Hi, next car for the web shop: a radio-controlled rock crawler that runs on four small track units where the wheels would be. It's for children from about 8, and for parents who want something slower and tougher than a racer. It should look like an open two-seat buggy with a spare on the back, and come in two colours that we can decide on late. Mid-priced, 60,000 a year. Everything goes by parcel and returns eat our margin, so it must survive a carton drop and a tumble off a knee-high rock. I'd rather post a customer a new track than take the car back, so swapping one should need only a screwdriver.

It gets 400 x 300 x 170 mm in the carton, however the steering was left, and must weigh under 1.2 kg. I want 25 mm under its lowest point, at least 2.5 km/h on the flat, a climb up a 25 degree bank, and a U-turn on a 2 m path. With a 30 mm stone under one track, the other three should stay on the ground. Expect gravel, dirt and damp grass. It has to work with the 2.4 GHz handset we already pack and stop when the signal drops. Our charger is for 4.8 V NiMH packs with a two-pole SM plug. Plan on 7 W average draw and 0.4 hours a charge. Toy rules apply (EN 71, EN 62115), including a battery compartment that a child can't open by hand.

The factory is an ordinary toy maker: presses, a toolroom, plastics and rubber moulding, die casting, wire and bar work, painting, printing and board assembly. Around it are suppliers for motors, gears, springs, cells and fasteners.

---

**What the bank and the tumble ask for**

I budget 1.0 kg. A 25° bank then needs 9.8 N × sin 25° = 4.1 N of push, plus belt losses. For the tumble I take 50 N, five times the weight, on one track unit or pressed down on one corner of the body. A knee-high fall of about 0.5 m brings 4.9 J, which 50 N would need 98 mm to stop, so real impacts are far worse. Knuckles, strut posts and cage must be worked out at a higher load before a drop test decides.

**Steer the front units, or skid?**

The simplest tracked toy drives its left and right sides separately and has no steering. With a 230 mm wheelbase and 192 mm between belt centres, that works badly. The units resist turning at a lever of about 115 mm, while their push acts at only 96 mm. With equal grip in both directions, the belts must scrape, and the car turns at only about 41% of the rate that their speed would give (96² / (96² + 115²)).

So the front units swivel on kingpins. Two live axles also keep the drive simple: one motor lies in each axle, and only wires cross to the body. A single motor in the body would need jointed shafts to two axles that both move.

**Gearing down to walking pace**

Each axle has a brushed 260 motor, with 16,000 rpm free and 7.5 mN m stalled. Three stages, 10:35, 12:35 and 12:42, give 35.7:1. The belt runs at a radius of about 21.6 mm, so free speed is 448 rpm × 136 mm = 3.65 km/h. At 0.6 A of the 3 A stall current the motor loses a fifth of its speed. Pack and board, which cost a third of the voltage when both motors stall at 2 A, cost another tenth here, and about 2.55 km/h is left.

With both motors stalled, the pack and board pass about 67% of full stall current. Each axle then gives 0.67 × 0.0075 × 35.7 × 0.9³ = 0.131 N m. Together they push with 2 × 0.131 / 0.0216 = 12 N, three times the grade force.

If one axle jams alone, its torque could reach 0.195 N m. That puts 38 MPa of shear in the 3 mm hexagon shaft (195 / (0.188 × 3³)). The drive gears alternate between acetal and nylon, so none of their meshes runs a plastic on itself.

The motor lies beside the shaft and lower, because the links and the steering box take the space above. Its sump hangs 21.2 mm below a shaft that stands 51 mm up, leaving 29.8 mm of ground clearance.

**Turning belts that resist it**

Each belt's centre lies 36 mm outside its kingpin. Swinging both units on the spot takes about 0.7 × 4.9 N × 0.04 m = 0.14 N m. A centring spring strong enough for that would take much of a small motor's torque, so the steering is a servo. It has a 130 motor, 100:1 gearing and a potentiometer on the output.

The output stalls at 0.0037 × 100 × 0.9³ = 0.27 N m. Through an 18 mm crank and a 22 mm knuckle arm, that is about 0.33 N m at the kingpins straight ahead, and I estimate 0.22 N m at left lock. All the steering gears are acetal, since damp nylon would have almost no margin in the last 8-tooth pinion.

The arms bend inward, so at lock the outer unit turns 28.5° and the inner 25°. That is the wrong way round for clean rolling, and I accept some scrub. The arms are only 2.8 mm thick and can spring when a track is knocked.

**Track units that rock but can't tumble**

Each unit has a driven sprocket, two frames, five pairs of road wheels and a one-piece TPE belt. It pivots about the hub to follow the ground. Left free, drive torque could roll it right over when a belt jams. Two tabs on the axle or knuckle therefore stand in windows in the inner frame and stop it at 20° each way.

The belt's inner teeth run between the wheel pairs, which guide it. It is moulded 0.6 mm small all round and stretched on, so there is no tensioner to adjust or lose. A belt that has crept slack must be replaced.

**Keeping four belts down**

A 30 mm stone under one track tilts that axle by 9° if the body stays level. The lower strut eyes sit 37 mm from the middle, so each moves 5.8 mm vertically, or 4.3 mm along its leaning strut. The struts have 7 mm up and 5 mm down.

Four ball-ended links locate each axle. Independent suspension would need jointed half-shafts at every corner. The springs, of 0.6 mm wire with nine coils, give 0.15 N/mm, and 8 mm of preload carries the body. There is no oil: nothing can leak in the post, but the car bounces a little.

**A body in two colours**

Bonnet, roof and two sides are 0.8 mm aluminium, painted and screwed to a black moulded cage. A change of colour touches only these four panels. A one-piece moulded body would have fewer screws, but the whole shell would have to be made in each colour, and a cracked corner would scrap it. Once the spare is off, cage and panels lift away together after four screws.

**Pack, board and leads**

0.4 h at 7 W is 2.8 Wh. Four AA NiMH cells of 0.7 Ah hold 3.4 Wh. The door closes with a captive screw into a brass insert.

One board carries receiver, controller and three motor bridges, each with a resettable fuse. Together the fuses hold 1.1 + 1.1 + 0.75 = 2.95 A, just under the 3 A that the pack's plug bears. But they trip only at 1.95, 1.95 and 1.5 A, so the pack's own fuse must be chosen to guard the plug. Plugged harnesses hang in loops between tub and axles, long enough for suspension travel.

**Tools for 60,000 a year**

This volume pays for moulds and progressive dies.
- Shells, frames, tub and cage are ABS. Axle shells part through the shaft's axis, so shaft, gears and pins drop into an open half.
- Links, knuckles and crank are nylon, which bends before it breaks.
- Sprockets and bushes are acetal, for wear.
- The roof and sides are flat blanks with one fold. The bonnet is drawn.
- Strut rods and wheel axles are made from wire, and drive shafts are sawn from hexagon bar.

Motors, potentiometer, cells, connectors, gear pins and screws are bought.

**Assembly and repair**

The motor goes into the lower shell first, then the loaded shaft, then the two compound gears on their pins, then the upper shell. The steering box is built separately and screwed on top of the front axle. Screwed caps shut the links' balls into the tub, and struts, track units and body follow. The pack goes in last. A whole track unit comes off with one screw in its hub.

**Check against the brief**

- Carton space, 400 × 300 × 170 mm: met. The car is 350 × 234 × 151 mm with the front straight, and about 370 × 276 mm at full lock.
- Mass: about 1.0 kg by estimate, to be weighed.
- Ground clearance: met, 29.8 mm against 25.
- Speed: about 2.55 km/h calculated, with almost nothing to spare. To be tested; if it is too slow, the motors need a lower winding resistance.
- 25° bank: enough torque for a short climb; grip is to be tested. I expect about 1.3 A per motor, above the 1.1 A that its fuse holds indefinitely, so a long climb may trip it. At 3.65 × (1 − 1.3 / 3 − 0.33 × 1.3 / 2) = 1.3 km/h a 3 m bank takes about 8 s, and the fuse must be shown to hold that long when warm, before the board is released. Lower gearing would spare it, but miss the 2.5 km/h.
- 30 mm stone: met by the strut travel, 4.3 mm of 5.
- U-turn: about 1.3 m across the outer corners by geometry. Scrub will widen it, so to be tested.
- 0.4 h at 7 W: to be tested. It takes 83% of the rated capacity, and at about 1.5 A the cells will give less than that rating. If they fall short, AA cells of higher capacity are needed.
- Handset, charger and signal loss: the pack and plug suit the charger. The handset's protocol is still to be asked for, and pairing tested. Stopping isn't shown: the controller's program isn't part of this design, and bridges that only open could let the car roll down a bank. It should short the motors instead, which brakes the car but may still let it creep, so that must be tested on the bank.
- Track swap with a screwdriver: met.
- Late colour choice: met, four panels.
- Carton drop, tumble and toy standards: to be tested. The door does need a tool.
- Gravel and dirt: not shown. Stones between belt and sprocket could jam a unit, so it must be run in both.
- Damp grass: to be tested, and a weak spot. The shells only butt together, and nothing has a gasket. So the axle shells need a bead of grease along their joints and around the leads before they are closed. It must be safe for ABS and free of silicone, whose vapour fouls motor brushes. The board needs a moisture-proof lacquer after soldering and programming, with its sockets masked. Neither is in the design yet. The steering box and the switch are still unsealed, and need a greased seam and a rubber boot.
- Price level: not costed. The 90 screws and 40 road wheels make assembly time the risk.

design.py (build123d, millimetres) builds the pieces and their assembly, and ends with product, the parts list, where each made piece names the folder of its shop programs. Its other words: bodies: what moves as one, the first standing still; joins: how the copies of a body hold; joints: a tree, each at 0 in the pose drawn; stops: copies that meet at the end of a range; loops: pins that close a linkage; couples: gears, screws, belts and cables; rolls: how it runs on the floor; springs: their two ends; cables: drawn only; order: each copy with the way it comes from, and how far; show: about six seconds of the product at work; along: threaded on before the wire is fixed; yearly: how many are made in a year; spec: the ratings, loads, sizes and flows of such a product; drives: what moves each axis. Part 1 of 3:

FILE: design.py
"""Radio-controlled rock crawler on four track units. x runs rearward, y to the car's right, z up."""

import functools
from math import acos, asin, atan2, cos, degrees, dist, hypot, pi, radians, sin, sqrt, tan

from build123d import *


# ---------------------------------------------------------------- general
WHEELBASE = 230
HUB_Z = 51  # on a flat floor, with both axles and all track units level
TRACK_V = 96  # middle of a belt from the middle of the car
STEER = 25
WALL = 1.6
DRAFT = 1
FINE_DRAFT = 0.6  # ribs, bores and journals
SHEET = 0.8
SMALL = dict(d=2, pilot=1.6, clear=2.3, head=4.4, boss=4.6)  # holes for the 2 mm tapping screws
LARGE = dict(d=2.6, pilot=2.1, clear=2.9, head=5.5, boss=5.6)  # holes for the 2.6 mm tapping screws
SEAT = 1.8  # plastic under a screw's head
WIDE_HEAD = 7

# ---------------------------------------------------------------- track unit: x along, y up, z outward from the belt's middle
BELT_W, BELT_T, LUG_H, BAR_W, BELT_ROWS = 42, 2.2, 2.1, 2.8, 36
BELT_GRIP = 0.6  # a belt is moulded so much inside its wheels all round, and stretches 1% over them
BELT_BOW = (125, 90)  # radii of the free spans, above and below the end wheels
TOOTH_W, TOOTH_H = 7, 3.2  # the belt's inner teeth
SPROCKET_R, SPROCKET_W, SPROCKET_TEETH = 20.5, 12, 17
WHEEL_R, WHEEL_IN, WHEEL_OUT, WHEEL_WEB = 11.5, 4, 18.5, 15
WHEEL_DROP = HUB_Z - WHEEL_R - BELT_T - LUG_H + BELT_GRIP
ROAD_X, END_X, END_DROP = 25, 44.5, 14
STATIONS = [(-END_X, -END_DROP), (-ROAD_X, -WHEEL_DROP), (0, -WHEEL_DROP), (ROAD_X, -WHEEL_DROP), (END_X, -END_DROP)]
WHEEL_AXLE_D, WHEEL_AXLE_L, WHEEL_KNURL = 2.5, 30, 8
BEAM_T, WING_Z, OUTER_DISC_R, INNER_DISC_R = 3.7, 13, 13.4, 15
FRAME_SCREWS = [(-27.3, -14), (27.3, -14)]
FRAME_PEGS = [(-12.5, -30), (12.5, -30)]
JOURNAL_IN, JOURNAL_OUT = 10.6, 8.6  # the sprocket's journals
SPROCKET_END, SPROCKET_FLOOR = -15, -5
HUB_HEX = 6.5
ROCK, TAB_ROOT, TAB_IN, TAB_OUT, TAB_T, TAB_STEP, TAB_END = 20, 7.6, 9.2, 12, 3.5, 81, 83.3  # the two stops of a track unit

# ---------------------------------------------------------------- axles: x toward the chassis, y along the shaft, z up from it
MODULE, SHIFT, BACKLASH = 0.5, 0.3, 0.05  # pinions are shifted out and wheels in
PINION_TEETH, WHEEL_TEETH, STAGE_TEETH, FINAL_TEETH = 10, 35, 12, 42
DRIVE_RATIO = WHEEL_TEETH / PINION_TEETH * WHEEL_TEETH / STAGE_TEETH * FINAL_TEETH / STAGE_TEETH
SECOND_U = MODULE * (STAGE_TEETH + FINAL_TEETH) / 2
FIRST_U = SECOND_U + MODULE * (STAGE_TEETH + WHEEL_TEETH) / 2
MOTOR_U = (FIRST_U + SECOND_U) / 2
MOTOR_W = -sqrt((MODULE * (PINION_TEETH + WHEEL_TEETH) / 2) ** 2 - (FIRST_U - MOTOR_U) ** 2)
MOTOR_V = -4  # the motor's front face
GEAR_V, GEAR_L, GEAR_PLAY = -7, 13.8, 0.3  # where the gears begin, their length over the hubs, their end play
WALL_IN, WALL_OUT = GEAR_V + GEAR_PLAY, GEAR_V - GEAR_L - GEAR_PLAY
PIN_D, PIN_L, PIN_V = 2, 18, -5
PIN_OVER = 0.5  # an ISO 2338 pin may be so much longer
PINION_L, FACE_W, SECOND_FACE, FINAL_FACE = 4.5, 3, 5.2, 9
FINAL_JOURNAL, FINAL_OVER = 6, 3
SHAFT_HEX, SHAFT_PLAY = 3, 0.1
REAR_SHAFT_L, FRONT_SHAFT_L = 153, 106
BUSH_D, BUSH_L, BUSH_COLLAR, BUSH_COLLAR_W, STUB_D = JOURNAL_IN, 14, 13, 1.6, 8
NOSE_V = TRACK_V + SPROCKET_END - 0.4  # end of the bush or knuckle that the inner frame rides on
TUBE_V = NOSE_V - 4
REAR_BUSH_V, FRONT_BUSH_V = NOSE_V - BUSH_L / 2, 44.5
CASE_U, CASE_V, CASE_TOP, CASE_FRONT, SUMP_U, SUMP_W = 38, 29.5, 13, -13.3, 5, 21.2
BARREL = [(14.5, 0), (14.5, 5), (17, 9), (17, 27), (14.2, 31.5), (13.8, 36), (9.5, 44), (8.3, TUBE_V)]  # rear axle: radius, place
BULGE_U, BULGE_V, BULGE_R = -6, 19, 17.5
REAR_SCREWS = [(-17, -BULGE_V), (-17, BULGE_V), (-7.5, -35), (-7.5, 35), (33.5, -18)]
FRONT_SCREWS = [(-7.5, -25.5), (-7.5, 25.5), (33.5, -18)]
CASE_SEAT, SUMP_R = 2.6, 7
TUBE_SCREWS, TUBE_EAR_H = [(u, v) for u in (-9.6, 9.6) for v in (-70, 70)], 5.8  # they close the rear tubes round their bushes
EAR_SCREW, EAR_H = (27.8, 37), 6.5
LEAD_V, LEAD_W = 23, 1.2  # where the motor's leads leave the case
KINGPIN_V, KINGPIN_D, ARM_W, ARM_T, ARM_POCKET, STUB_BOX_V = 60, 5, 9.2, 3.7, 0.6, 47.5
FORK_W, FORK_END = 6.2, 7.4  # the room for the drive cup in a knuckle
FINGER_W, FINGER_L = 4, 9.4  # a knuckle's fingers land on lugs in the axle at both locks
HUB_FLANGE, CUP_BELL = REAR_BUSH_V - BUSH_L / 2 - 0.2, FRONT_BUSH_V + BUSH_L / 2 + 0.2 - KINGPIN_V
DRIVE_MOTOR = dict(d=24.2, flats=18.3, body=27, cap=5, tabs=3.5, shaft=9, boss=6.1)  # size 260
STEER_MOTOR = dict(d=20.1, flats=15.1, body=25, cap=5, tabs=3, shaft=9, boss=6.1)  # size 130
MOTOR_SHAFT_D, TERMINAL = 2, 0.33
DRIVE_RPM, DRIVE_STALL, STEER_STALL, MESH_EFFICIENCY = 16000, 0.0075, 0.0037, 0.9  # stall torques in N m
DRIVE_SAG = 0.67  # the share of their stall current that pack, main transistor, fuses and bridges give both drive motors at once

# ---------------------------------------------------------------- steering, in the front axle's frame
ARM_PIN = (-22, -5)  # the knuckle's post from its kingpin; the arms bend inward, so the outer unit leads the inner by 3.5 degrees at lock
STEER_ARM_V, STEER_ARM_T = 7.6, 2.8  # where the knuckle's arm leaves its yoke, and its thickness
POST_D, POST_H, PIVOT_D, PIVOT_L = 6, 6.5, 4.4, 3.8
ROD_W = POST_H + PIVOT_L / 2  # height of drag link and tie rod above and below the shaft
STEER_PINION_TEETH, STEER_WHEEL_TEETH, SECTOR_TEETH, SECTOR_SPAN, STEER_SHIFT = 8, 32, 50, 11, 0.4  # the sector has 11 teeth of 50
STEER_RATIO = (STEER_WHEEL_TEETH / STEER_PINION_TEETH) ** 2 * SECTOR_TEETH / STEER_PINION_TEETH
OUTPUT, SECOND_WAY, FIRST_WAY, MOTOR_WAY = (11, 26.5), 158, 238, 170  # each axis of the train lies so from the one that it drives
STEER_GEAR_L, STEER_FIRST_U, STEER_SECOND_U, STEER_PIN_U, END_PLAY = 8, 7.7, 4.3, -7.05, 0.15  # the two gears' backs and their pins' front ends
SECTOR_FACE, SECTOR_BACK, SECTOR_HUB, SECTOR_SHOULDER, SECTOR_END = -3.5, 0.5, 8, 1.2, 7
SENSOR = dict(r=5.5, tail=6.5, thick=2.1, rotor=6, bore=4, flat=3.5, legs=3, pitch=2.5)  # an 11 mm potentiometer with a 4 mm D hole
SENSOR_U = 1.6
OUTPUT_D, OUTPUT_FLAT, CRANK_L, CRANK_U, CRANK_T = 5.6, 4.2, 18, -25.5, 3
BOX_FRONT, BOX_SEAM, BOX_REAR, BOX_FLOOR, BOX_TOP, BOX_WALL = -15, 1, 12, 13.2, 37.6, 1.4
BOX_LEFT, BOX_RIGHT, BARREL_END, STEER_MOTOR_U = -27.5, 29.5, -31.5, -1
CROWN_R, CROWN_TOP, CROWN_LEFT, CROWN_FRONT = 16.5, 42.1, -11.7, -10
HOOD_V, HOOD_TOP, HOOD_FRONT, HOOD_REAR = (CROWN_LEFT, 3), 45, -9.2, 13
BOX_SCREWS, BOX_SEAT = [(28, 16.8), (-25, 39), (28, 34.5)], 2.6
BOX_EARS = [(-9.5, -31.5, 20), (16.5, 23.5, CASE_TOP + 0.5)]  # place and height of the seats under the box's two ears
BUMPER_U, BUMPER_KINK, BUMPER_END, BUMPER_RAILS, RAIL_D = -45, 30, (-38.5, 46.5), (2.5, 11.5), 4.4
BUMPER_SCREWS, FOOT_T = [(-7.5, -8.6), (-7.5, 8.6)], 2

# ---------------------------------------------------------------- suspension
BALL_D, BALL_PLAY, NECK_D, SOCKET_R, CAP_T = 6, 0.2, 2.5, 4.6, 4.4
MOUTH_NEAR, MOUTH_FAR = 60, 40  # half angles of a socket's mouth, on the side that the link leans to and on the other
LOWER_TUB, LOWER_AXLE = (40.3, 21, 63.5), (28.5, 46, 0)
UPPER_TUB, UPPER_AXLE = (48.8, 13, 83), (25, 5.5, 16.5)
LOWER_CAP_SCREW, UPPER_CAP_SCREW, AXLE_CAP_SCREW = 12, 5, 13
STRUT_TOP, STRUT_FOOT = (61, 28.5, 98), (19, 37, 7.9)
STRUT_PIVOT_L, EYE_R, EYE_T = 4.8, 4.5, 3.6
TOWER_X, TOWER_T, TOWER_FLANGE = (53.6, 66), 2.4, 5  # the tub's strut towers
BUMP, DROOP = 7, 5
CAP_SEAT, COLLAR_END, BODY_END, GUIDE_L, CROSS_SCREW, SPRING_SEAT = 7.5, 15, 33.5, 3.5, 10.5, 10.6  # from the top eye
ROD_D, ROD_HEAD_D, ROD_HEAD_H, ROD_GRIP, FOOT_END = 2.5, 4.2, 1.2, 6, 12.5
SPRING_D, SPRING_WIRE, SPRING_COILS, SPRING_PRELOAD = 10, 0.6, 9, 8

# ---------------------------------------------------------------- chassis
TUB_X, TUB_Y, TUB_RIM, BELLY_X, BELLY_Z = 44.2, 31.4, 94, 35.3, 59.5
NOSE_X, NOSE_Y, NOSE_Z = 69, 22, 86
BAY_Z, PACK, PACK_X = 76, (51, 57.6, 14.6), -4  # four AA cells side by side
DOOR_T, DOOR_RIB, DOOR_TONGUE, DOOR_SCREW, DOOR_SLIDE = 1.5, 1.4, 62, (28.8, -14), 2
INSERT_Z, INSERT_D, INSERT_L, INSERT_BOSS = 64, 3.5, 4, 7  # an M2.5 heat-set insert takes the door's screw
DOOR_THREAD, DOOR_TAP_DRILL, DOOR_SHANK, DOOR_SCREW_L = 2.5, 2.05, 1.9, 10
CAGE_POST, CAGE_POST_Y = (38.5, 85), 41.3
COCKPIT_SCREWS = [(x, y) for x in (-29, 32) for y in (-26.5, 26.5)]
BOARD, BOARD_Z = (44, 52, 1.6), 81.5
BOARD_SCREWS, BOARD_RESTS = [(-18.5, -22.5), (18.5, 22.5)], [(-18.5, 22.5), (18.5, -22.5)]
SOCKETS = {"front": (-15.5, 4, 180), "steer": (-15.5, -8.25, 180), "rear": (15.5, -8, 0), "switch": (15.5, -16, 0)}  # place and way of each mouth
XH_PITCH, PH_PITCH, STEER_POLES = 2.5, 2, 5
WIRE_PADS = {"plus": (19, 3), "minus": (19, 10), "aerial": (-13, 18)}
SWITCH, SWITCH_Z, SWITCH_TRAVEL = (12.7, 6.9, 8), 91.1, 4
BATTERY_PLUG, PLUG_L, BATTERY_HOLE, PLUG_WINDOW = (26.5, 8, 64.8), 24, (26.2, 27), (23.3, 30.8, 12, 22.5)
FLOOR_Z, SEAT_Y, DECK_Z, DECK_END = TUB_RIM + WALL, 19, 113.5, 99.5
POD_Z, POD_X, WHEEL_RAKE, COLUMN_L, PEG_L = 110, -35.5, 25, 7, 6.9  # the steering wheel's foot
SPARE_X, SPARE_Z, SPARE_R, SPARE_H, SPARE_SEAM, SPARE_BEAD, SPARE_LUGS = 82, 127, 28.5, 24, 10, 19, 20
SPARE_GROOVE, SPARE_CATCH, SPARE_LEAD_IN = 2, 1, 3  # the rim's groove for the tyre's bead, the flange behind it and that flange's ramp

# ---------------------------------------------------------------- cage and panels
PANEL_Y, PANEL_FOLD_X, TAIL_ANGLE = 45.2, 54, 12.5
PANEL_SCREWS = [(-46.5, 111), (-CAGE_POST[0], CAGE_POST[1]), CAGE_POST, (47.5, 111)]
TAIL_SCREW = (103.5, 111.5)  # in the flat
PANEL_OUTLINE = [(-50, 114.5), (-45, 94.2), (-56, 95.2), (-48, 68.5), (39.5, 68.5), (47.5, 92), (107.8, 104), (107.3, 115.5), (50, 116.3), (19, 117.3), (-15, 99)]
ROOF_Z, ROOF_Y, ROOF_FOLD_X, ROOF_REAR, VISOR_L, VISOR_ANGLE = 143.6, 36.6, -28.5, 30.5, 10, 42
ROOF_SCREWS = [(x, y) for x in (-24.3, 26.5) for y in (-31.4, 31.4)]
BONNET_Z, BONNET_NOSE, BONNET_REAR, BONNET_EDGE = 116, (-108, 33), (-50.5, 44), 2.6
BONNET_SCREWS = [(x, s * y) for x, y in ((-100, 28.5), (-56.5, 37.7)) for s in (-1, 1)]
SCOOP_H, SCOOP_FRONT = 2.6, -97
TUBE_D, THIN_TUBE_D, FRAME_Z, RAIL_Z, PEG_D = 3.8, 3.3, 111.3, 141.4, 2
LUG_L, PEG_DROP = 5.9, 0.3  # the cage sides reach so far past the screws of roof and bonnet
CAGE_Y = PANEL_Y - TUBE_D / 2 - 0.2
CAGE = {  # nodes of the right side of the cage
    "scuttle": (-47.5, CAGE_Y, 116), "screen": (ROOF_SCREWS[0][0], 35.8, RAIL_Z), "hoop": (ROOF_SCREWS[2][0], 35.8, RAIL_Z), "shoulder": (18.5, CAGE_Y, 117.5),
    "sill": (-15, CAGE_Y, 100), "waist": (59, 41.6, 116), "tail top": (97, 30.6, 124.5), "tail": (102, 32, 114), "notch": (-48, CAGE_Y, 96.8),
    "rail end": (-96, 34, 104.8), "nose": (BONNET_SCREWS[0][0], 32.4, FRAME_Z), "front foot": (-CAGE_POST[0], CAGE_Y, CAGE_POST[1]), "rear foot": (CAGE_POST[0], CAGE_Y, CAGE_POST[1]),
    "pillar": (PANEL_SCREWS[3][0], CAGE_Y, PANEL_SCREWS[3][1])}
CAGE_TUBES = [("scuttle", "screen"), ("screen", "hoop"), ("hoop", "shoulder"), ("hoop", "tail top"), ("tail top", "tail"), ("scuttle", "notch"), ("notch", "rail end"), ("rail end", "nose")]
CAGE_THIN_TUBES = [("scuttle", "sill"), ("sill", "shoulder"), ("shoulder", "waist"), ("waist", "tail"), ("waist", "hoop"), ("waist", "tail top"),
                   ("notch", "front foot"), ("front foot", "rear foot"), ("rear foot", "pillar"), ("pillar", "waist")]
COWL = (-52.6, 38.4, FRAME_Z)
SCREEN_FOOT, SCREEN_HEAD = (-49, 24.5, FRAME_Z), (-27.8, 2.6, RAIL_Z)

# ---------------------------------------------------------------- sizes that follow from those above
AXLE_X = WHEELBASE / 2
DRIVE_PEAK, STEER_PEAK = DRIVE_SAG * DRIVE_STALL * DRIVE_RATIO * MESH_EFFICIENCY**3, STEER_STALL * STEER_RATIO * MESH_EFFICIENCY**3


def from_tub(on_axle):
    """A point of the rear axle's right half, given in the axle's frame, in the car's."""
    return Vector(AXLE_X - on_axle[0], on_axle[1], HUB_Z + on_axle[2])


LOWER_WAY, UPPER_WAY = from_tub(LOWER_AXLE) - Vector(LOWER_TUB), from_tub(UPPER_AXLE) - Vector(UPPER_TUB)
LOWER_SPLAY, UPPER_SPLAY = (degrees(atan2(w.Y, w.X)) for w in (LOWER_WAY, UPPER_WAY))
STRUT_WAY = from_tub(STRUT_FOOT) - Vector(STRUT_TOP)
STRUT_L = STRUT_WAY.length
STRUT_LEAN = degrees(asin(STRUT_WAY.Y / STRUT_L))
SPRING_L = STRUT_L - COLLAR_END - CAP_SEAT
ROD_TOP = BODY_END - GUIDE_L - DROOP - ROD_HEAD_H
ROD_L = STRUT_L - FOOT_END + ROD_GRIP - ROD_TOP


def polar(r, angle, centre=(0, 0)):
    return centre[0] + r * cos(radians(angle)), centre[1] + r * sin(radians(angle))


def turn(point, angle, centre=(0, 0)):
    return polar(hypot(*point), degrees(atan2(point[1], point[0])) + angle, centre)


def solved(miss, low, high):
    """The angle between low and high at which a linkage closes."""
    for _ in range(50):
        middle = (low + high) / 2
        low, high = (middle, high) if miss(middle) * miss(low) > 0 else (low, middle)
    return low


def knuckle_post(side, angle):
    return turn((ARM_PIN[0], side * ARM_PIN[1]), angle, (0, side * KINGPIN_V))


def crank_pin(angle):
    return (CRANK_U - 1 - PIVOT_L / 2, *polar(CRANK_L, angle - 90, OUTPUT))


def crank_angle(right):
    return solved(lambda a: dist(crank_pin(a), (*knuckle_post(1, right), ROD_W)) - DRAG_L, -60, 60)


STEER_STAGE = MODULE * (STEER_PINION_TEETH + STEER_WHEEL_TEETH) / 2
STEER_SECOND_AT = polar(MODULE * (STEER_PINION_TEETH + SECTOR_TEETH) / 2, SECOND_WAY, OUTPUT)
STEER_FIRST_AT = polar(STEER_STAGE, FIRST_WAY, STEER_SECOND_AT)
STEER_MOTOR_AT = polar(STEER_STAGE, MOTOR_WAY, STEER_FIRST_AT)
TIE_L = 2 * (KINGPIN_V + ARM_PIN[1])
DRAG_L = dist(crank_pin(0), (*knuckle_post(1, 0), ROD_W))
RIGHT_STEER = solved(lambda a: dist(knuckle_post(1, a), knuckle_post(-1, STEER)) - TIE_L, 0, 45)
LEFT_LOCK, RIGHT_LOCK = crank_angle(RIGHT_STEER), crank_angle(-STEER)
SECTOR_WAY = SECOND_WAY - (LEFT_LOCK + RIGHT_LOCK) / 2

# ---------------------------------------------------------------- features used by many pieces
CUT = Mode.SUBTRACT
ALONG_X, ALONG_Y = Plane.YZ, Plane.ZX  # sketches in (y, z) and in (z, x)


def outline(*points, r=0):
    if sum(a[0] * b[1] - a[1] * b[0] for a, b in zip(points, points[1:] + points[:1])) < 0:
        points = points[::-1]
    with BuildSketch() as sketch:
        Polygon(*points, align=None)
        if r:
            fillet(sketch.vertices(), r)
    return sketch.sketch


def rect(x0, x1, y0, y1, r=0):
    return outline((x0, y0), (x1, y0), (x1, y1), (x0, y1), r=r)


def slot(a, b, width):
    with BuildSketch() as sketch:
        with Locations(((a[0] + b[0]) / 2, (a[1] + b[1]) / 2)):
            SlotCenterToCenter(dist(a, b), width, rotation=degrees(atan2(b[1] - a[1], b[0] - a[0])))
    return sketch.sketch


def hexagon(flats):
    return outline(*[polar(flats / sqrt(3), 60 * k) for k in range(6)])


def ring_sector(r0, r1, middle, half):
    with BuildSketch() as sketch:
        with BuildLine():
            inner, outer = (CenterArc((0, 0), r, middle - half, 2 * half) for r in (r0, r1))
            Line(inner @ 0, outer @ 0)
            Line(inner @ 1, outer @ 1)
        make_face()
    return sketch.sketch


def pad(sketch, z0, z1, on=Plane.XY, draft=DRAFT, edge=0, mode=Mode.ADD):
    """An extrusion from z0 that narrows toward z1 by its draft; edge rounds its far end."""
    with BuildPart() as feature:
        face = sketch.face()
        extrude(face if face.normal_at().Z > 0 else -face, abs(z1 - z0), taper=draft)
        if feature.part.center().Z * (z1 - z0) < 0:
            mirror(about=Plane.XY, mode=Mode.REPLACE)
        if edge:
            fillet(feature.faces().sort_by(Axis.Z)[-1 if z1 > z0 else 0].edges(), edge)
    add(on.offset(z0).location * feature.part, mode=mode)


def rib(x0, x1, y0, y1, root, top, on=Plane.XY, mode=Mode.ADD):
    """A drafted wall whose sizes hold at its top."""
    more = abs(top - root) * tan(radians(FINE_DRAFT))
    pad(rect(x0 - more, x1 + more, y0 - more, y1 + more), root, top, on, FINE_DRAFT, mode=mode)


def turned(profile, at=(0, 0), on=Plane.XY, mode=Mode.ADD):
    """A revolve of (radius, height) corners about the normal of a plane."""
    with BuildPart() as feature:
        revolve(Plane.XZ * outline(*profile), Axis.Z)
    add(on.location * Pos(*at) * feature.part, mode=mode)


def post(d, z0, z1, at=(0, 0), on=Plane.XY, draft=DRAFT, mode=Mode.ADD):
    """A round boss or pocket, d across at z0, that narrows toward z1."""
    turned([(0, z0), (d / 2, z0), (d / 2 - abs(z1 - z0) * tan(radians(draft)), z1), (0, z1)], at, on, mode)


def hole(d, z0, z1, at=(0, 0), on=Plane.XY):
    post(d, z0, z1, at, on, 0, CUT)


def pilot(screw, mouth, floor, at=(0, 0), on=Plane.XY):
    """The cored hole that a tapping screw forms its thread in."""
    post(screw["pilot"], mouth, floor, at, on, FINE_DRAFT, CUT)


def seat_bore(d, mouth, floor, at=(0, 0), on=Plane.XY, draft=0):
    """The seat of a pin or shaft, with a lead-in at its mouth."""
    s = 1 if floor > mouth else -1
    turned([(0, mouth), (d / 2 + 0.3, mouth), (d / 2, mouth + s * 0.3), (d / 2 - abs(floor - mouth) * tan(radians(draft)), floor), (0, floor)], at, on, CUT)


def screw_seat(screw, face, seat, through, at, on=Plane.XY):
    """A counterbore from face down to seat, and the clearance hole from there on."""
    post(screw["head"] + 2 * abs(face - seat) * tan(radians(FINE_DRAFT)), face, seat, at, on, FINE_DRAFT, CUT)
    hole(screw["clear"], seat, through, at, on)


def tube(a, b, d, short=0.0):
    way = Vector(b) - Vector(a)
    with Locations(Plane((Vector(a) + Vector(b)) / 2, z_dir=way)):
        Cylinder(d / 2, way.length - 2 * short)


def ball(at, d, mode=Mode.ADD):
    with Locations(Location(tuple(at), (11, 17, 23))):
        Sphere(d / 2, mode=mode)


def ball_socket(at, way, mouth, mode=CUT):
    """The room for a link's ball, and the mouth that its neck swings in."""
    with BuildPart() as room:
        with BuildSketch():
            with BuildLine():
                flare = CenterArc((0, 0), SOCKET_R + 1.8, 0, mouth)
                seat = CenterArc((0, 0), (BALL_D + BALL_PLAY) / 2, mouth, 180 - mouth)
                Line(flare @ 1, seat @ 0)
                Line(seat @ 1, flare @ 0)
            make_face()
        revolve(axis=Axis.X)
    add(Location(tuple(at), (0, 0, way)) * room.part, mode=mode)


def eye(on, thick=EYE_T, waist=0.36, r=EYE_R):
    """A ring whose bore widens to both faces, so that it can tilt on its post."""
    bore = PIVOT_D / 2 + 0.15
    half = [(0, thick / 2), (bore + waist + 0.3, thick / 2), (r - 0.45, thick / 2 - waist * 0.7)]
    turned([*half, (r, 0), *[(x, -z) for x, z in half[::-1]]], on=on)
    turned([(0, -thick / 2), (bore + waist, -thick / 2), (bore, 0), (bore + waist, thick / 2), (0, thick / 2)], on=on, mode=CUT)


def side_plane(side):
    """Sketches in (x, z) on the left (-1) and in (-x, z) on the right, heights outward."""
    return Plane((0, 0, 0), x_dir=(-side, 0, 0), z_dir=(0, side, 0))


def strut_post(centre, side, root):
    """The post that a strut's eye sits on, from the wall at root."""
    at, start = (-side * centre[0], centre[2]), centre[1] - STRUT_PIVOT_L / 2
    post(6.2 + 2 * (start - root) * tan(radians(3)), root, start, at, side_plane(side), 3)
    post(PIVOT_D, start, start + STRUT_PIVOT_L, at, side_plane(side), FINE_DRAFT)
    pilot(SMALL, start + STRUT_PIVOT_L, start + STRUT_PIVOT_L - 8.8, at, side_plane(side))


def gear(teeth, shift, some=None, hub=0):
    """Involute teeth of 20 degrees with one tooth on +x; with some, only a fan of so many."""
    pitch, involute = MODULE * teeth / 2, lambda a: tan(a) - a
    base, tip, root = pitch * cos(radians(20)), pitch + MODULE * min(1 + shift, 0.15 * teeth), pitch - MODULE * (1.25 - shift)
    half = lambda r: degrees((pi / 2 + 2 * shift * tan(radians(20)) - BACKLASH / MODULE) / teeth + involute(radians(20)) - involute(acos(min(base / r, 1))))
    start = base if base > root + 0.05 else root
    radii = (start, (start + tip) / 2, tip)
    places = [360 * k / teeth for k in (range(-(some // 2), some // 2 + 1) if some else range(teeth))]
    with BuildSketch() as sketch:
        with BuildLine():
            for a in places:
                for s in (-1, 1):
                    ThreePointArc(*[polar(r, a + s * half(r)) for r in radii])
                    if start > root:
                        Line(polar(root, a + s * half(root)), polar(start, a + s * half(root)))
                Line(polar(tip, a - half(tip)), polar(tip, a + half(tip)))
                if not some or a < places[-1]:
                    Line(polar(root, a + half(root)), polar(root, a + 360 / teeth - half(root)))
            if some:
                Polyline(polar(root, places[-1] + half(root)), (0, hub), (0, -hub), polar(root, places[0] - half(root)))
        make_face()
    return sketch.sketch


def meshed(teeth, phase, way, mate):
    """The angle at which a gear meshes with one that stands at phase, when it lies toward way from that one."""
    return way + 180 + 180 / mate - (phase - way) * teeth / mate


# ---------------------------------------------------------------- track unit
def belt_line(out):
    """The belt's run, clockwise from the top, so far outside its inner face."""
    wheels = [((0, 0), SPROCKET_R), (STATIONS[4], WHEEL_R), (STATIONS[3], WHEEL_R)]
    normals, bows = [90], []
    for (a, ra), (b, rb), bow in zip(wheels, wheels[1:], BELT_BOW):
        gap = dist(a, b)
        centre = polar(bow - ra, degrees(atan2(b[1] - a[1], b[0] - a[0]) - acos(((bow - ra) ** 2 + gap**2 - (bow - rb) ** 2) / (2 * gap * (bow - ra)))), a)
        normals += [degrees(atan2(p[1] - centre[1], p[0] - centre[0])) for p in (a, b)]
        bows.append((centre, bow))
    arcs = list(zip([wheels[0], bows[0], wheels[1], bows[1], wheels[2]], normals, normals[1:] + [-90]))
    right = [[polar(r - BELT_GRIP + out, a, centre) for a in (a0, (a0 + a1) / 2, a1)] for (centre, r), a0, a1 in arcs]
    left = [[(-x, y) for x, y in arc[::-1]] for arc in right[::-1]]
    return Wire([*(Edge.make_three_point_arc(*arc) for arc in right), Edge.make_line(right[-1][-1], left[0][0]), *(Edge.make_three_point_arc(*arc) for arc in left)])


def studded_bar(across, length, studs, slant=0):
    """One bar of the tread, with its studs along the top."""
    pitch, notch = (length + 1.4) / studs, LUG_H - 0.8
    top = [p for k in range(studs) for x in [k * pitch - length / 2] for p in ((x - 0.7, notch), (x, LUG_H), (x + pitch - 1.4, LUG_H))]
    pad(outline((-length / 2 - 0.3, -0.5), *top[1:], (length / 2 + 0.3, -0.5)), -BAR_W / 2, BAR_W / 2, Plane((0, 0, across), x_dir=(sin(radians(slant)), 0, cos(radians(slant))), z_dir=(-cos(radians(slant)), 0, sin(radians(slant)))), 0)


def tread_row(kind):
    """A cross row of the belt: x along the run, y outward from the tread's ground."""
    with BuildPart() as row:
        pad(outline((-2.6, -0.6), (2.6, -0.6), (1.9, 0.55), (-1.9, 0.55)), 0.8 - BELT_W / 2, BELT_W / 2 - 0.8, draft=0)
        for across, length, studs, slant in ([(10, 13, 4, 0)], [(6.5, 8, 3, 0), (16.5, 5.5, 2, 25)], [(0, 13, 4, 0), (15.5, 7, 2, -25)])[kind]:
            for s in {1, -1 if across else 1}:
                studded_bar(s * across, length, studs, s * slant)
    return row.part


def make_track_belt():
    run, rows = belt_line(BELT_T / 2), [tread_row(kind) for kind in range(3)]
    places = [Plane(run.position_at(k / BELT_ROWS), x_dir=run.tangent_at(k / BELT_ROWS), z_dir=(0, 0, 1)).location for k in range(BELT_ROWS)]
    with BuildPart() as tooth:
        pad(outline((-1.9, 0.5), (-1, -TOOTH_H), (1, -TOOTH_H), (1.9, 0.5)), -TOOTH_W / 2, TOOTH_W / 2, draft=0)
    with BuildPart() as belt:
        with BuildSketch():
            add(Face(belt_line(BELT_T)))
            add(Face(belt_line(0)), mode=CUT)
        extrude(amount=BELT_W / 2, both=True)
        add([place * Pos(0, BELT_T / 2) * rows[k % 3] for k, place in enumerate(places)] + [place * Pos(0, -BELT_T / 2) * tooth.part for place in places])
    return belt.part


def make_sprocket():
    step, root = 360 / SPROCKET_TEETH, SPROCKET_R - BELT_GRIP - TOOTH_H - 0.1
    corners = ((root, -4.6), (root, 4.6), (SPROCKET_R, 7.2), (SPROCKET_R, step - 7.2))
    star, shoulder = outline(*[polar(r, 90 + k * step + a) for k in range(SPROCKET_TEETH) for r, a in corners]), WING_Z - 0.3
    with BuildPart() as sprocket:
        for s in (-1, 1):
            pad(star, 0, s * SPROCKET_W / 2, draft=FINE_DRAFT)
            post(2 * root - 3, s * SPROCKET_W / 2, s * 0.9, mode=CUT)
        turned([(0, SPROCKET_END), (JOURNAL_IN / 2 - 0.3, SPROCKET_END), (JOURNAL_IN / 2, SPROCKET_END + 0.3), (JOURNAL_IN / 2, -shoulder), (6.4, -shoulder), (6.6, 0), (5.8, 0.5),
                (5.6, shoulder), (JOURNAL_OUT / 2, shoulder), (JOURNAL_OUT / 2 - 0.05, 17), (JOURNAL_OUT / 2 - 0.35, 17.3), (0, 17.3)])
        with PolarLocations(0, 6):
            pad(ring_sector(8.5, root - 3, 0, 19), -1, 1, draft=0, mode=CUT)
        pad(hexagon(HUB_HEX + 0.2), SPROCKET_END, SPROCKET_FLOOR, draft=FINE_DRAFT, mode=CUT)
        screw_seat(LARGE, 17.3, SPROCKET_FLOOR + SEAT, SPROCKET_FLOOR, (0, 0))
    return sprocket.part


def wing_outline(s):
    return outline(*[(s * x, y) for x, y in ((9, 0.6), (27, -9.7), (31.2, -9.7), (31.2, -18.3), (24.2, -18.3), (23.2, -17.3), (5, -10.5))])


def beam_outline():
    with BuildSketch() as sketch:
        with BuildLine():
            top = ThreePointArc((-24, -17.6), (0, -SPROCKET_R - 1.1), (24, -17.6))
            for s, end in ((-1, top @ 0), (1, top @ 1)):
                Polyline(end, *[(s * x, y) for x, y in ((24, -10.2), (33, -10.2), (46.5, -9), (49.5, -12), (49, -17), (29, -39), (26, -40.5), (0, -40.5))])
        make_face()
    return sketch.sketch


def track_frame(disc):
    """What the outer and the inner frame share: beam, guard rib, two posts, wings and hub disc."""
    with BuildPart() as core_out:
        pad(offset(beam_outline(), -1.4, kind=Kind.INTERSECTION, mode=Mode.PRIVATE), 0, BEAM_T - 1.4, draft=0)
        for at in STATIONS + FRAME_PEGS:
            hole(5.6, 0, BEAM_T, at)
    pad(beam_outline(), 0, BEAM_T)
    add(core_out.part, mode=CUT)
    with BuildSketch() as guard:
        with BuildLine():
            ThreePointArc((-25, -17.5), (0, -SPROCKET_R - 1.3), (25, -17.5))
            ThreePointArc((-25, -18.9), (0, -SPROCKET_R - 2.6), (25, -18.9))
            for s in (-1, 1):
                Line((s * 25, -17.5), (s * 25, -18.9))
        make_face()
    pad(guard.sketch, BEAM_T - 0.5, 9, draft=FINE_DRAFT)
    for s in (-1, 1):
        ends = [Plane.XY.offset(z) * outline(*[(s * x, y) for x, y in ((inner, -7.7 - less), (27, -9.5 - less), (31.4 - less, -9.5 - less), (31.4 - less, -18.5 + less), (inner, -18.5 + less))])
                for z, inner, less in ((0, 23.4, 0), (WING_Z, 23.2, 0.2))]
        loft(ends, ruled=True)
        pad(wing_outline(s), WING_Z, WING_Z + 2.4, draft=0)
        pad(outline(*[(s * x, y) for x, y in ((11, -2), (22.5, -8.6), (22.5, -16.7), (7, -10))]), WING_Z + 2.4, WING_Z + WALL, draft=0, mode=CUT)
    turned([(0, WING_Z), (disc, WING_Z), (disc, WING_Z + 3), (0, WING_Z + 3)])
    turned([(0, WING_Z + WALL), (disc - 1.5, WING_Z + WALL), (disc - 1.2, WING_Z + 3), (0, WING_Z + 3)], mode=CUT)
    for at in STATIONS:
        post(WHEEL_AXLE_D + 0.24, BEAM_T, 0, at, draft=FINE_DRAFT, mode=CUT)


def frame_bearing(bore, end):
    post(bore + 3.4, WING_Z + 1, end)
    turned([(0, WING_Z), (bore / 2 + 0.4, WING_Z), (bore / 2, WING_Z + 0.4), (bore / 2 + 0.06, end), (0, end)], mode=CUT)


def make_outer_track_frame():
    with BuildPart() as frame:
        track_frame(OUTER_DISC_R)
        frame_bearing(JOURNAL_OUT + 0.25, 17.3)
        with PolarLocations(9.2, 6, 30):
            post(2.6, WING_Z + 1, WING_Z + 2.7, draft=8)
        for at in [(s * x, y) for s in (-1, 1) for x, y in ((15, -8.6), (19.5, -11.2))]:  # rivet heads on the wings
            post(2.2, WING_Z + 1, WING_Z + 2.2, at, draft=8)
        for at in FRAME_SCREWS:
            pilot(LARGE, 0, WING_Z, at)
        for at in FRAME_PEGS:
            post(2.4, 0, -2.5, at, draft=2)
    return frame.part


def make_inner_track_frame():
    with BuildPart() as frame:
        track_frame(INNER_DISC_R)
        frame_bearing(JOURNAL_IN + 0.25, TRACK_V - TUBE_V - 0.4)
        for middle in (0, 180):  # the axle's tabs stand in these windows
            pad(ring_sector(TAB_IN - 0.5, TAB_OUT + 1, middle, ROCK + degrees(atan2(TAB_T, TAB_IN))), WING_Z, WING_Z + WALL, draft=0, mode=CUT)
        for at in FRAME_SCREWS:
            screw_seat(LARGE, WING_Z + 2.4, SEAT, 0, at)
        for at in FRAME_PEGS:
            post(2.55, 0, BEAM_T, at, draft=FINE_DRAFT, mode=CUT)
    return frame.part


def make_road_wheel():
    bore, rim = (WHEEL_AXLE_D - 0.04) / 2, WHEEL_R - 1.3
    with BuildPart() as wheel:
        turned([(bore + 0.3, WHEEL_IN), (2.6, WHEEL_IN), (2.8, WHEEL_WEB), (rim - 0.1, WHEEL_WEB), (rim + 0.05, WHEEL_IN + 0.4), (WHEEL_R - 0.11, WHEEL_IN + 0.4), (WHEEL_R, WHEEL_WEB),
                (WHEEL_R - 0.06, WHEEL_OUT), (rim + 0.1, WHEEL_OUT), (rim - 0.1, WHEEL_WEB + 1.4), (5.2, WHEEL_WEB + 1.4), (4.4, WHEEL_WEB + 2.3), (2, WHEEL_WEB + 2.3), (1.5, WHEEL_OUT),
                (0, WHEEL_OUT), (0, WHEEL_AXLE_L / 2), (bore, WHEEL_AXLE_L / 2), (bore, WHEEL_IN + 0.3)])
        with PolarLocations(0, 5, 54):
            pad(outline(polar(5.7, -15), polar(rim - 0.3, -27), (rim - 0.3, 0), polar(rim - 0.3, 27), polar(5.7, 15)), WHEEL_WEB - 1, WHEEL_WEB + 2, draft=0, mode=CUT)
    return wheel.part


def make_wheel_axle():
    """Knurled at both ends"""
    with BuildPart() as axle:
        Cylinder(WHEEL_AXLE_D / 2, WHEEL_AXLE_L)
        chamfer(axle.edges().filter_by(GeomType.CIRCLE), 0.3)
    return axle.part


# ---------------------------------------------------------------- drive: z runs from the motor's side of the gears
def motor_pinion(teeth, shift):
    pad(gear(teeth, shift), 0, PINION_L, draft=0)
    hole(MOTOR_SHAFT_D - 0.06, 0, PINION_L)


def make_drive_pinion():
    with BuildPart() as pinion:
        motor_pinion(PINION_TEETH, SHIFT)
    return pinion.part


def make_steering_pinion():
    with BuildPart() as pinion:
        motor_pinion(STEER_PINION_TEETH, STEER_SHIFT)
    return pinion.part


def compound_gear(wheel_teeth, pinion_teeth, wheel, pinion, length, shift=SHIFT):
    """A wheel from z = wheel, its pinion on to z = pinion, and spacer hubs out to 0 and length."""
    rim = MODULE * wheel_teeth / 2 - 2.2
    pad(gear(wheel_teeth, -shift), wheel, wheel + FACE_W, draft=0)
    turned([(3.4, wheel), (rim, wheel), (rim - 0.3, wheel + 1.2), (3.7, wheel + 1.2)], mode=CUT)
    pad(gear(pinion_teeth, shift), wheel + FACE_W, pinion, draft=0)
    for start, end in ((wheel, 0), (pinion, length)):
        if start != end:
            post(4.4, start, end)
    for end in (0, length):  # the bore is narrowest in the middle
        post(PIN_D + 0.11 + length * tan(radians(FINE_DRAFT)), end, length / 2, draft=FINE_DRAFT, mode=CUT)


def make_first_gear():
    with BuildPart() as wheel:
        compound_gear(WHEEL_TEETH, STAGE_TEETH, 0, 8.6, GEAR_L)
    return wheel.part


def make_second_gear():
    with BuildPart() as wheel:
        compound_gear(WHEEL_TEETH, STAGE_TEETH, SECOND_FACE, GEAR_L, GEAR_L)
    return wheel.part


def make_final_gear():
    face, rim = FINAL_FACE, MODULE * FINAL_TEETH / 2 - 2.4
    with BuildPart() as wheel:
        pad(gear(FINAL_TEETH, -SHIFT), face, GEAR_L, draft=0)
        for z0, z1 in ((face, face + 1.5), (GEAR_L, GEAR_L - 1.5)):
            turned([(3.7, z0), (rim, z0), (rim - 0.3, z1), (4, z1)], mode=CUT)
        post(7.3, face, 0, draft=FINE_DRAFT)
        post(FINAL_JOURNAL, 0, -FINAL_OVER, draft=0)
        post(FINAL_JOURNAL, GEAR_L, GEAR_L + FINAL_OVER, draft=0)
        for end in (-FINAL_OVER, GEAR_L + FINAL_OVER):  # the bore is narrowest in the middle
            pad(hexagon(SHAFT_HEX + SHAFT_PLAY / 2 + 2 * abs(end - face) * tan(radians(FINE_DRAFT))), end, face, draft=FINE_DRAFT, mode=CUT)
    return wheel.part


def hexagon_shaft(length):
    pad(hexagon(SHAFT_HEX), -length / 2, length / 2, draft=0)


def make_rear_shaft():
    with BuildPart() as shaft:
        hexagon_shaft(REAR_SHAFT_L)
    return shaft.part


def make_front_shaft():
    with BuildPart() as shaft:
        hexagon_shaft(FRONT_SHAFT_L)
    return shaft.part


def make_axle_bush():
    end, bore = BUSH_L / 2, STUB_D / 2 + 0.12
    half = [(bore + 0.38, end), (BUSH_D / 2 - 0.37, end), (BUSH_D / 2 - 0.07, end - 0.3), (BUSH_D / 2, BUSH_COLLAR_W / 2), (BUSH_COLLAR / 2, BUSH_COLLAR_W / 2)]
    with BuildPart() as bush:
        turned([(bore, 0), (bore + 0.08, end - 0.3), *half, *[(r, -z) for r, z in half[::-1]], (bore + 0.08, 0.3 - end)])
    return bush.part


def shaft_socket(mouth, floor):
    pad(hexagon(SHAFT_HEX + SHAFT_PLAY / 2 + 2 * abs(floor - mouth) * tan(radians(FINE_DRAFT))), mouth, floor, draft=FINE_DRAFT, mode=CUT)


def make_hub_adapter():
    """z is measured from the middle of the car."""
    flange, start, end = HUB_FLANGE, TRACK_V + SPROCKET_END, TRACK_V + SPROCKET_FLOOR
    with BuildPart() as adapter:
        post(10.4, flange, flange - 1.6)
        post(STUB_D, flange, start, draft=FINE_DRAFT)
        pad(hexagon(HUB_HEX + 0.1), start, end, draft=FINE_DRAFT)
        shaft_socket(flange - 1.6, REAR_SHAFT_L / 2 + 0.4)
        pilot(LARGE, end, REAR_SHAFT_L / 2 + 2)
    return adapter.part


def make_drive_cup():
    """z is measured from the kingpin."""
    bell, stem = CUP_BELL, FRONT_BUSH_V - BUSH_L / 2 - KINGPIN_V
    with BuildPart() as cup:
        turned([(0, stem), (STUB_D / 2 - 0.45, stem), (STUB_D / 2 - 0.15, stem + 0.3), (STUB_D / 2, bell), (5.85, bell), (5.7, 3), (4.6, 3), (3.62, 1.4), (3.55, -3.7), (0, -3.7)])
        pad(rect(-1.63, 1.63, -7, 7), 3, -3.7, draft=FINE_DRAFT, mode=CUT)
        shaft_socket(stem, FRONT_SHAFT_L / 2 + 0.4 - KINGPIN_V)
    return cup.part


def make_stub_axle():
    """z is measured from the kingpin; the driving pins lie along y."""
    start, end = TRACK_V + SPROCKET_END - KINGPIN_V, TRACK_V + SPROCKET_FLOOR - KINGPIN_V
    with BuildPart() as stub:
        Sphere(3.4)
        turned([(0, 2), (2.2, 2), (2.2, 5.6), (5, 5.9), (5, 7.1), (STUB_D / 2, 7.2), (STUB_D / 2, start - 0.3), (STUB_D / 2 - 0.3, start), (0, start)])
        tube((0, -5.5, 0), (0, 5.5, 0), 2.5)
        pad(hexagon(HUB_HEX + 0.1), start, end, draft=FINE_DRAFT)
        pilot(LARGE, end, end - 14)
        pilot(LARGE, -3.5, end - 15.2)  # cores the shank
    return stub.part


def dc_motor(size):
    """The front face lies on z = 0, the flats face y."""
    for d, z0, z1 in ((size["d"], 0, size["cap"] - size["body"]), (size["d"] - 1, size["cap"] - size["body"], -size["body"])):
        with BuildSketch() as section:
            Circle(d / 2)
            Rectangle(d + 1, size["flats"] + d - size["d"], mode=Mode.INTERSECT)
        pad(section.sketch, z1, z0, draft=0, edge=0.9 * (z0 == 0))
    post(size["boss"], 0, 1.6, draft=0)
    post(size["boss"], -size["body"], -size["body"] - 1.5, draft=0)
    for s in (-1, 1):
        x = s * TERMINAL * size["d"]
        pad(rect(x - 0.2, x + 0.2, -1, 1), -size["body"], -size["body"] - size["tabs"], draft=0)
    hole(MOTOR_SHAFT_D + 0.04, -2.6, 1.6)


def make_drive_motor():
    with BuildPart() as motor:
        dc_motor(DRIVE_MOTOR)
    return motor.part


def make_steering_motor():
    with BuildPart() as motor:
        dc_motor(STEER_MOTOR)
    return motor.part


def make_motor_shaft():
    with BuildPart() as shaft:
        post(MOTOR_SHAFT_D, -2.5, DRIVE_MOTOR["shaft"], draft=0)
        chamfer(shaft.edges().group_by(Axis.Z)[-1], 0.2)
    return shaft.part


def capacitor(size):
    """A ceramic disc behind the end cap, with its leads out to the two terminals."""
    z, reach = -size["body"] - 2.3, TERMINAL * size["d"] - 0.2
    post(4, z - 0.7, z + 0.7, (0, 1.6), draft=0)
    tube((-reach, 0, z), (reach, 0, z), 0.5)


def make_drive_capacitor():
    with BuildPart() as disc:
        capacitor(DRIVE_MOTOR)
    return disc.part


def make_steering_capacitor():
    with BuildPart() as disc:
        capacitor(STEER_MOTOR)
    return disc.part


def make_gear_pin():
    with BuildPart() as pin:
        post(PIN_D, 0, PIN_L, draft=0)
        chamfer(pin.edges().filter_by(GeomType.CIRCLE), 0.2)
    return pin.part


# ---------------------------------------------------------------- axle shells: s is 1 for the upper and -1 for the lower
def half_space(s):
    with Locations((0, 0, s * 50)):
        Box(300, 300, 100, mode=Mode.INTERSECT)


def ear_outline(side):
    u, v, _ = LOWER_AXLE
    with BuildSketch() as sketch:
        add(rect(EAR_SCREW[0] - 3.5, EAR_SCREW[0] + 3.5, side * (CASE_V - 1.2), side * v))
        with Locations((u, side * v)):
            Circle(SOCKET_R)
    return sketch.sketch


def case_fittings(s):
    """The ears for the lower links and, on top, the seat for the upper ones."""
    for side in (-1, 1):
        pad(ear_outline(side), 0, s * EAR_H)
    if s > 0:
        pad(slot((UPPER_AXLE[0], -AXLE_CAP_SCREW), (UPPER_AXLE[0], AXLE_CAP_SCREW), 2 * SOCKET_R + 0.2), CASE_TOP - 0.5, UPPER_AXLE[2])


def sump(t):
    """The bulge under the case that holds the drive motor."""
    pad(rect(SUMP_U + t, CASE_U - 0.3 - t, t + 0.3 - CASE_V, CASE_V - 0.3 - t, SUMP_R + 0.4 - t), -1, t - SUMP_W, edge=SUMP_R - t)


def rear_body(s, t):
    """The rear case, t inside its skin."""
    with BuildPart() as body:
        half = [(r - t, v) for r, v in BARREL[1:-1]] + [(BARREL[-1][0] - t, TUBE_V - 0.15) if not t else (BARREL[-1][0] - t, REAR_BUSH_V - BUSH_L / 2)]
        end = half[-1][1] + 0.15
        turned([(0, -end), *[(r, -v) for r, v in half[::-1]], *half, (0, end)], on=ALONG_Y)
        for side in (-1, 1):
            shape = [(0, 8.4 - t), (11 - t / 2, 8 - t), (BULGE_R - 1.2 - t, 4.4 - t / 2)] + ([] if t else [(BULGE_R - 1.1, 3.2), (BULGE_R, 3), (BULGE_R, 1.8), (BULGE_R - 0.6, 1.6)])
            turned([(r, side * BULGE_V + k * v) for k in (1, -1) for r, v in shape[::k]], (0, BULGE_U), ALONG_Y)
        half_space(s)
        pad(rect(2 + t, CASE_U - t, t - CASE_V, CASE_V - t, 4 - t), 0, s * (CASE_TOP - t), edge=2 - t)
        if s < 0:
            sump(t)
    return body.part


def arm_outline(side):
    with BuildSketch() as sketch:
        with BuildLine():
            tip = CenterArc((0, side * KINGPIN_V), 5.8, side * 14, side * 152)
            Polyline(tip @ 0, (14.2, side * (CASE_V - 1)), (-12.2, side * (CASE_V - 1)), tip @ 1)
        make_face()
    return sketch.sketch


def front_body(s, t):
    """The front case, t inside its skin."""
    with BuildPart() as body:
        pad(rect(CASE_FRONT + t, CASE_U - t, t - CASE_V, CASE_V - t, 3 - t), 0, s * (CASE_TOP - t), edge=0 if t else 1)
        for side in (-1, 1) if t else ():  # each arm is hollow, with a wall under the inner end of its bush
            for corners in (((-10.2, CASE_V), (12.1, CASE_V), (10, 37.7), (-8.6, 37.7)), ((-8.3, 39.1), (9.6, 39.1), (8.8, 42.4), (-7.7, 42.4))):
                pad(outline(*[(u, side * v) for u, v in corners]), 0, s * (ARM_W + ARM_T - ARM_POCKET - t))
        if s < 0:
            sump(t)
    return body.part


def case_screw_seats(screws):
    for at in screws:
        screw_seat(LARGE, -SUMP_W - 1, -CASE_SEAT, 0, at)
    for side in (-1, 1):
        screw_seat(SMALL, -EAR_H, -SEAT, 0, (EAR_SCREW[0], side * EAR_SCREW[1]))


def track_stops(s, side, root, start, origin=0):
    """The two tabs that stop a track unit, on a tube of radius root; they rise from start along it"""
    corners = ((root, start), (root + 1.2, start), (TAB_OUT, start + 4.5), (TAB_OUT, TAB_END), (TAB_IN, TAB_END), (TAB_IN, TAB_STEP), (TAB_ROOT, TAB_STEP), (TAB_ROOT, TUBE_V - 0.4), (root, TUBE_V - 0.4))
    for k in (-1, 1):
        pad(outline(*[(k * u, side * (v - origin)) for u, v in corners]), 0, s * TAB_T, draft=FINE_DRAFT)


@functools.cache
def rear_skin(s):
    with BuildPart() as skin:
        add(rear_body(s, 0))
        case_fittings(s)
        for side in (-1, 1):
            track_stops(s, side, 6.9, 69.5)
        for at in TUBE_SCREWS:
            post(6.6, 0, TUBE_EAR_H if s > 0 else -TAB_T - 0.3, at)
        if s > 0:
            for side in (-1, 1):
                pad(rect(-3, 6, side * 9.5, side * 18.5, 2), 14, 18.4)
                post(4.6, 18.4, 19.4, (1.5, side * 14), draft=10)
            for u in (8.5, 11.5):
                pad(rect(u - 0.8, u + 0.8, -16, 16, 0.6), CASE_TOP - 0.5, CASE_TOP + 3.2)
        else:
            case_screw_seats(REAR_SCREWS)
            for at in TUBE_SCREWS:
                screw_seat(SMALL, -TUBE_EAR_H, -SEAT, 0, at)
    return skin.part

@functools.cache
def front_skin(s):
    with BuildPart() as skin:
        add(front_body(s, 0))
        case_fittings(s)
        top = s * (ARM_W + ARM_T)
        for side in (-1, 1):
            pad(arm_outline(side), 0, top)
            pad(rect(-15, 15, side * STUB_BOX_V, side * 70), 0, s * ARM_W, mode=CUT)
            for k, lock in ((1, RIGHT_STEER), (-1, -STEER)):
                lug = [turn((k * (FINGER_W / 2 + x), -y), lock) for x, y in ((0.04, 5.2), (0.04, FINGER_L - 0.4), (1.4, FINGER_L - 0.4), (2.1, 5.2))]
                pad(outline(*[(u, side * (KINGPIN_V + v)) for u, v in lug]), s * (ARM_W + 0.3), s * (FORK_W + 0.1), draft=0)
            for corners in (((-9, 32), (-1, 32), (-1, 55), (-4, 55)), ((1, 32), (11, 32), (4.5, 55), (1, 55))):
                pad(outline(*[(u, side * v) for u, v in corners], r=0.8), top, top - s * ARM_POCKET, draft=0, mode=CUT)
        if s > 0:
            u, v, w = BOX_EARS[0]
            post(6.4, 0, w, (u, v), draft=FINE_DRAFT)
            post(6.4, CASE_TOP - 0.5, BOX_EARS[1][2], BOX_EARS[1][:2])
        else:
            case_screw_seats(FRONT_SCREWS)
    return skin.part


def case_room(body, s, screws, bosses=(), cornered=()):
    """The hollow of a shell, less the walls that carry the gears, the motor's cradle and the screw bosses."""
    with BuildPart() as room:
        add(body)
        if s > 0:
            pad(slot((UPPER_AXLE[0], -AXLE_CAP_SCREW + 3), (UPPER_AXLE[0], AXLE_CAP_SCREW - 3), 6), CASE_TOP - 2, UPPER_AXLE[2] - 4.2)
        rib(-26, 40, WALL_IN, MOTOR_V - 0.25, s * 22, 0, mode=CUT)
        rib(-26, 40, WALL_OUT - 2.7, WALL_OUT, s * 22, 0, mode=CUT)
        for u in (FIRST_U, SECOND_U):  # these close the pins' seats
            rib(u - 2, u + 2, PIN_V - PIN_L - PIN_OVER - 0.8, WALL_OUT - 1, s * 22, 0, mode=CUT)
        if s < 0:
            for v in (3, 14):
                rib(4, 40, v - 0.6, v + 0.6, -22, MOTOR_W, mode=CUT)
            end = MOTOR_V + DRIVE_MOTOR["body"] + 0.2
            rib(MOTOR_U - 5, MOTOR_U + 5, end, end + 1.2, -22, MOTOR_W - 3.6, mode=CUT)
        for at in screws:
            post((LARGE["boss"] if s > 0 else 8.2) + 0.45, s * 22, 0, at, draft=FINE_DRAFT, mode=CUT)
        for at, end in bosses:
            post(LARGE["boss"] + 0.8 * (end == 0), s * 14, s * end, at, draft=FINE_DRAFT, mode=CUT)
        rib(screws[-1][0] - 2.4, 40, WALL_OUT - 1, screws[-1][1] + 2.4, s * 22, 0, mode=CUT)  # joins the last boss to its corner
        for u, v in cornered:
            rib(CASE_FRONT, u, *sorted((v * 0.88, v * 1.2)), s * 22, 0, mode=CUT)
    return room.part


def case_seats(s, screws, bush):
    """The half bores and sockets that the two shells close between them."""
    hole(FINAL_JOURNAL + 0.2, WALL_OUT - 3.2, MOTOR_V + 0.3, on=ALONG_Y)
    for u in (FIRST_U, SECOND_U):
        hole(PIN_D + 0.04, PIN_V - PIN_L - PIN_OVER, PIN_V + 0.1, (0, u), ALONG_Y)
    for side in (-1, 1):
        r, groove = BUSH_D / 2 + 0.03, BUSH_COLLAR_W / 2 + 0.05
        half = [(0, 9.3), (r, 9.2), (r, groove + 0.03), (BUSH_COLLAR / 2 + 0.15, groove)]
        turned([(x, side * bush + k * v) for k in (1, -1) for x, v in half[::k]], on=ALONG_Y, mode=CUT)
        pad(rect(EAR_SCREW[0] - 1.8, EAR_SCREW[0] + 1.8, side * CASE_V, side * (EAR_SCREW[1] - 3.6)), 0, s * (EAR_H - WALL), mode=CUT)
        ball_socket((LOWER_AXLE[0], side * LOWER_AXLE[1], 0), -side * LOWER_SPLAY, MOUTH_NEAR if s > 0 else MOUTH_FAR)
    if s > 0:
        for at in screws:
            if at in screws[:2]:  # spigots set the shells to each other
                post(4.4, 0, -0.9, at, draft=5)
            pilot(LARGE, -0.9, 8.5, at)
        for side in (-1, 1):
            pilot(SMALL, 0, EAR_H - 1.4, (EAR_SCREW[0], side * EAR_SCREW[1]))
            pilot(SMALL, UPPER_AXLE[2], CASE_TOP - 3, (UPPER_AXLE[0], side * AXLE_CAP_SCREW))
            ball_socket((UPPER_AXLE[0], side * UPPER_AXLE[1], UPPER_AXLE[2]), -side * UPPER_SPLAY, MOUTH_FAR)
            strut_post(STRUT_FOOT, side, CASE_V - 1)
        for v in (3, 14):  # these hold the motor down
            rib(MOTOR_U - 5, MOTOR_U + 5, v - 0.6, v + 0.6, CASE_TOP - 0.6, MOTOR_W + DRIVE_MOTOR["flats"] / 2 + 0.03)
        pad(rect(CASE_U - 3, CASE_U + 1, LEAD_V - 2.2, LEAD_V + 2.2), 0, 2.4, draft=0, mode=CUT)
    else:
        for at in screws[:2]:
            post(4.5, 0, -1, at, draft=5, mode=CUT)
        with BuildSketch() as can:
            Circle(DRIVE_MOTOR["d"] / 2 + 0.05)
            Rectangle(DRIVE_MOTOR["flats"] + 0.06, 30, mode=Mode.INTERSECT)
        pad(Pos(MOTOR_W, MOTOR_U) * can.sketch, 1, 16, ALONG_Y, 0, mode=CUT)
        r = DRIVE_MOTOR["boss"] / 2 + 0.05
        hole(2 * r, WALL_IN - 0.5, MOTOR_V + 0.5, (MOTOR_W, MOTOR_U), ALONG_Y)
        pad(outline((MOTOR_W, MOTOR_U - r), (0.1, MOTOR_U - r - 0.15), (0.1, MOTOR_U + r + 0.15), (MOTOR_W, MOTOR_U + r)), WALL_IN - 0.5, MOTOR_V + 0.5, ALONG_Y, 0, mode=CUT)


def rear_shell(s):
    add(rear_skin(s))
    add(case_room(rear_body(s, WALL), s, REAR_SCREWS), mode=CUT)
    case_seats(s, REAR_SCREWS, REAR_BUSH_V)


def make_rear_upper_shell():
    with BuildPart() as shell:
        rear_shell(1)
        for at in TUBE_SCREWS:
            pilot(SMALL, 0, TUBE_EAR_H - 1, at)
    return shell.part


def make_rear_lower_shell():
    with BuildPart() as shell:
        rear_shell(-1)
    return shell.part


def front_shell(s, bosses):
    add(front_skin(s))
    add(case_room(front_body(s, WALL), s, FRONT_SCREWS, bosses, FRONT_SCREWS[:2]), mode=CUT)
    case_seats(s, FRONT_SCREWS, FRONT_BUSH_V)
    hole(SHAFT_HEX + 1.6, -CASE_V - 1, CASE_V + 1, on=ALONG_Y)
    for side in (-1, 1):
        turned([(0, s * ARM_W), (KINGPIN_D / 2 + 0.4, s * ARM_W), (KINGPIN_D / 2 + 0.1, s * (ARM_W + 0.3)), (KINGPIN_D / 2 + 0.1, s * 14), (0, s * 14)], (0, side * KINGPIN_V), mode=CUT)


def make_front_upper_shell():
    with BuildPart() as shell:
        front_shell(1, [(BOX_EARS[0][:2], 0), (BOX_EARS[1][:2], 5.5)])
        for u, v, w in BOX_EARS:
            pilot(LARGE, w, w - 6.8, (u, v))
        post(3, 0, BOX_EARS[0][2] - 8.2, BOX_EARS[0][:2], mode=CUT)
        pad(rect(CASE_FRONT - 1, CASE_FRONT + 2.4, -12.2, 12.2), 0, 2.1, draft=0, mode=CUT)  # the bumper's tongue lies here
    return shell.part


def make_front_lower_shell():
    with BuildPart() as shell:
        front_shell(-1, [(at, 5) for at in BUMPER_SCREWS])
        for at in BUMPER_SCREWS:
            pilot(LARGE, -CASE_TOP, -CASE_TOP + 6.8, at)
    return shell.part
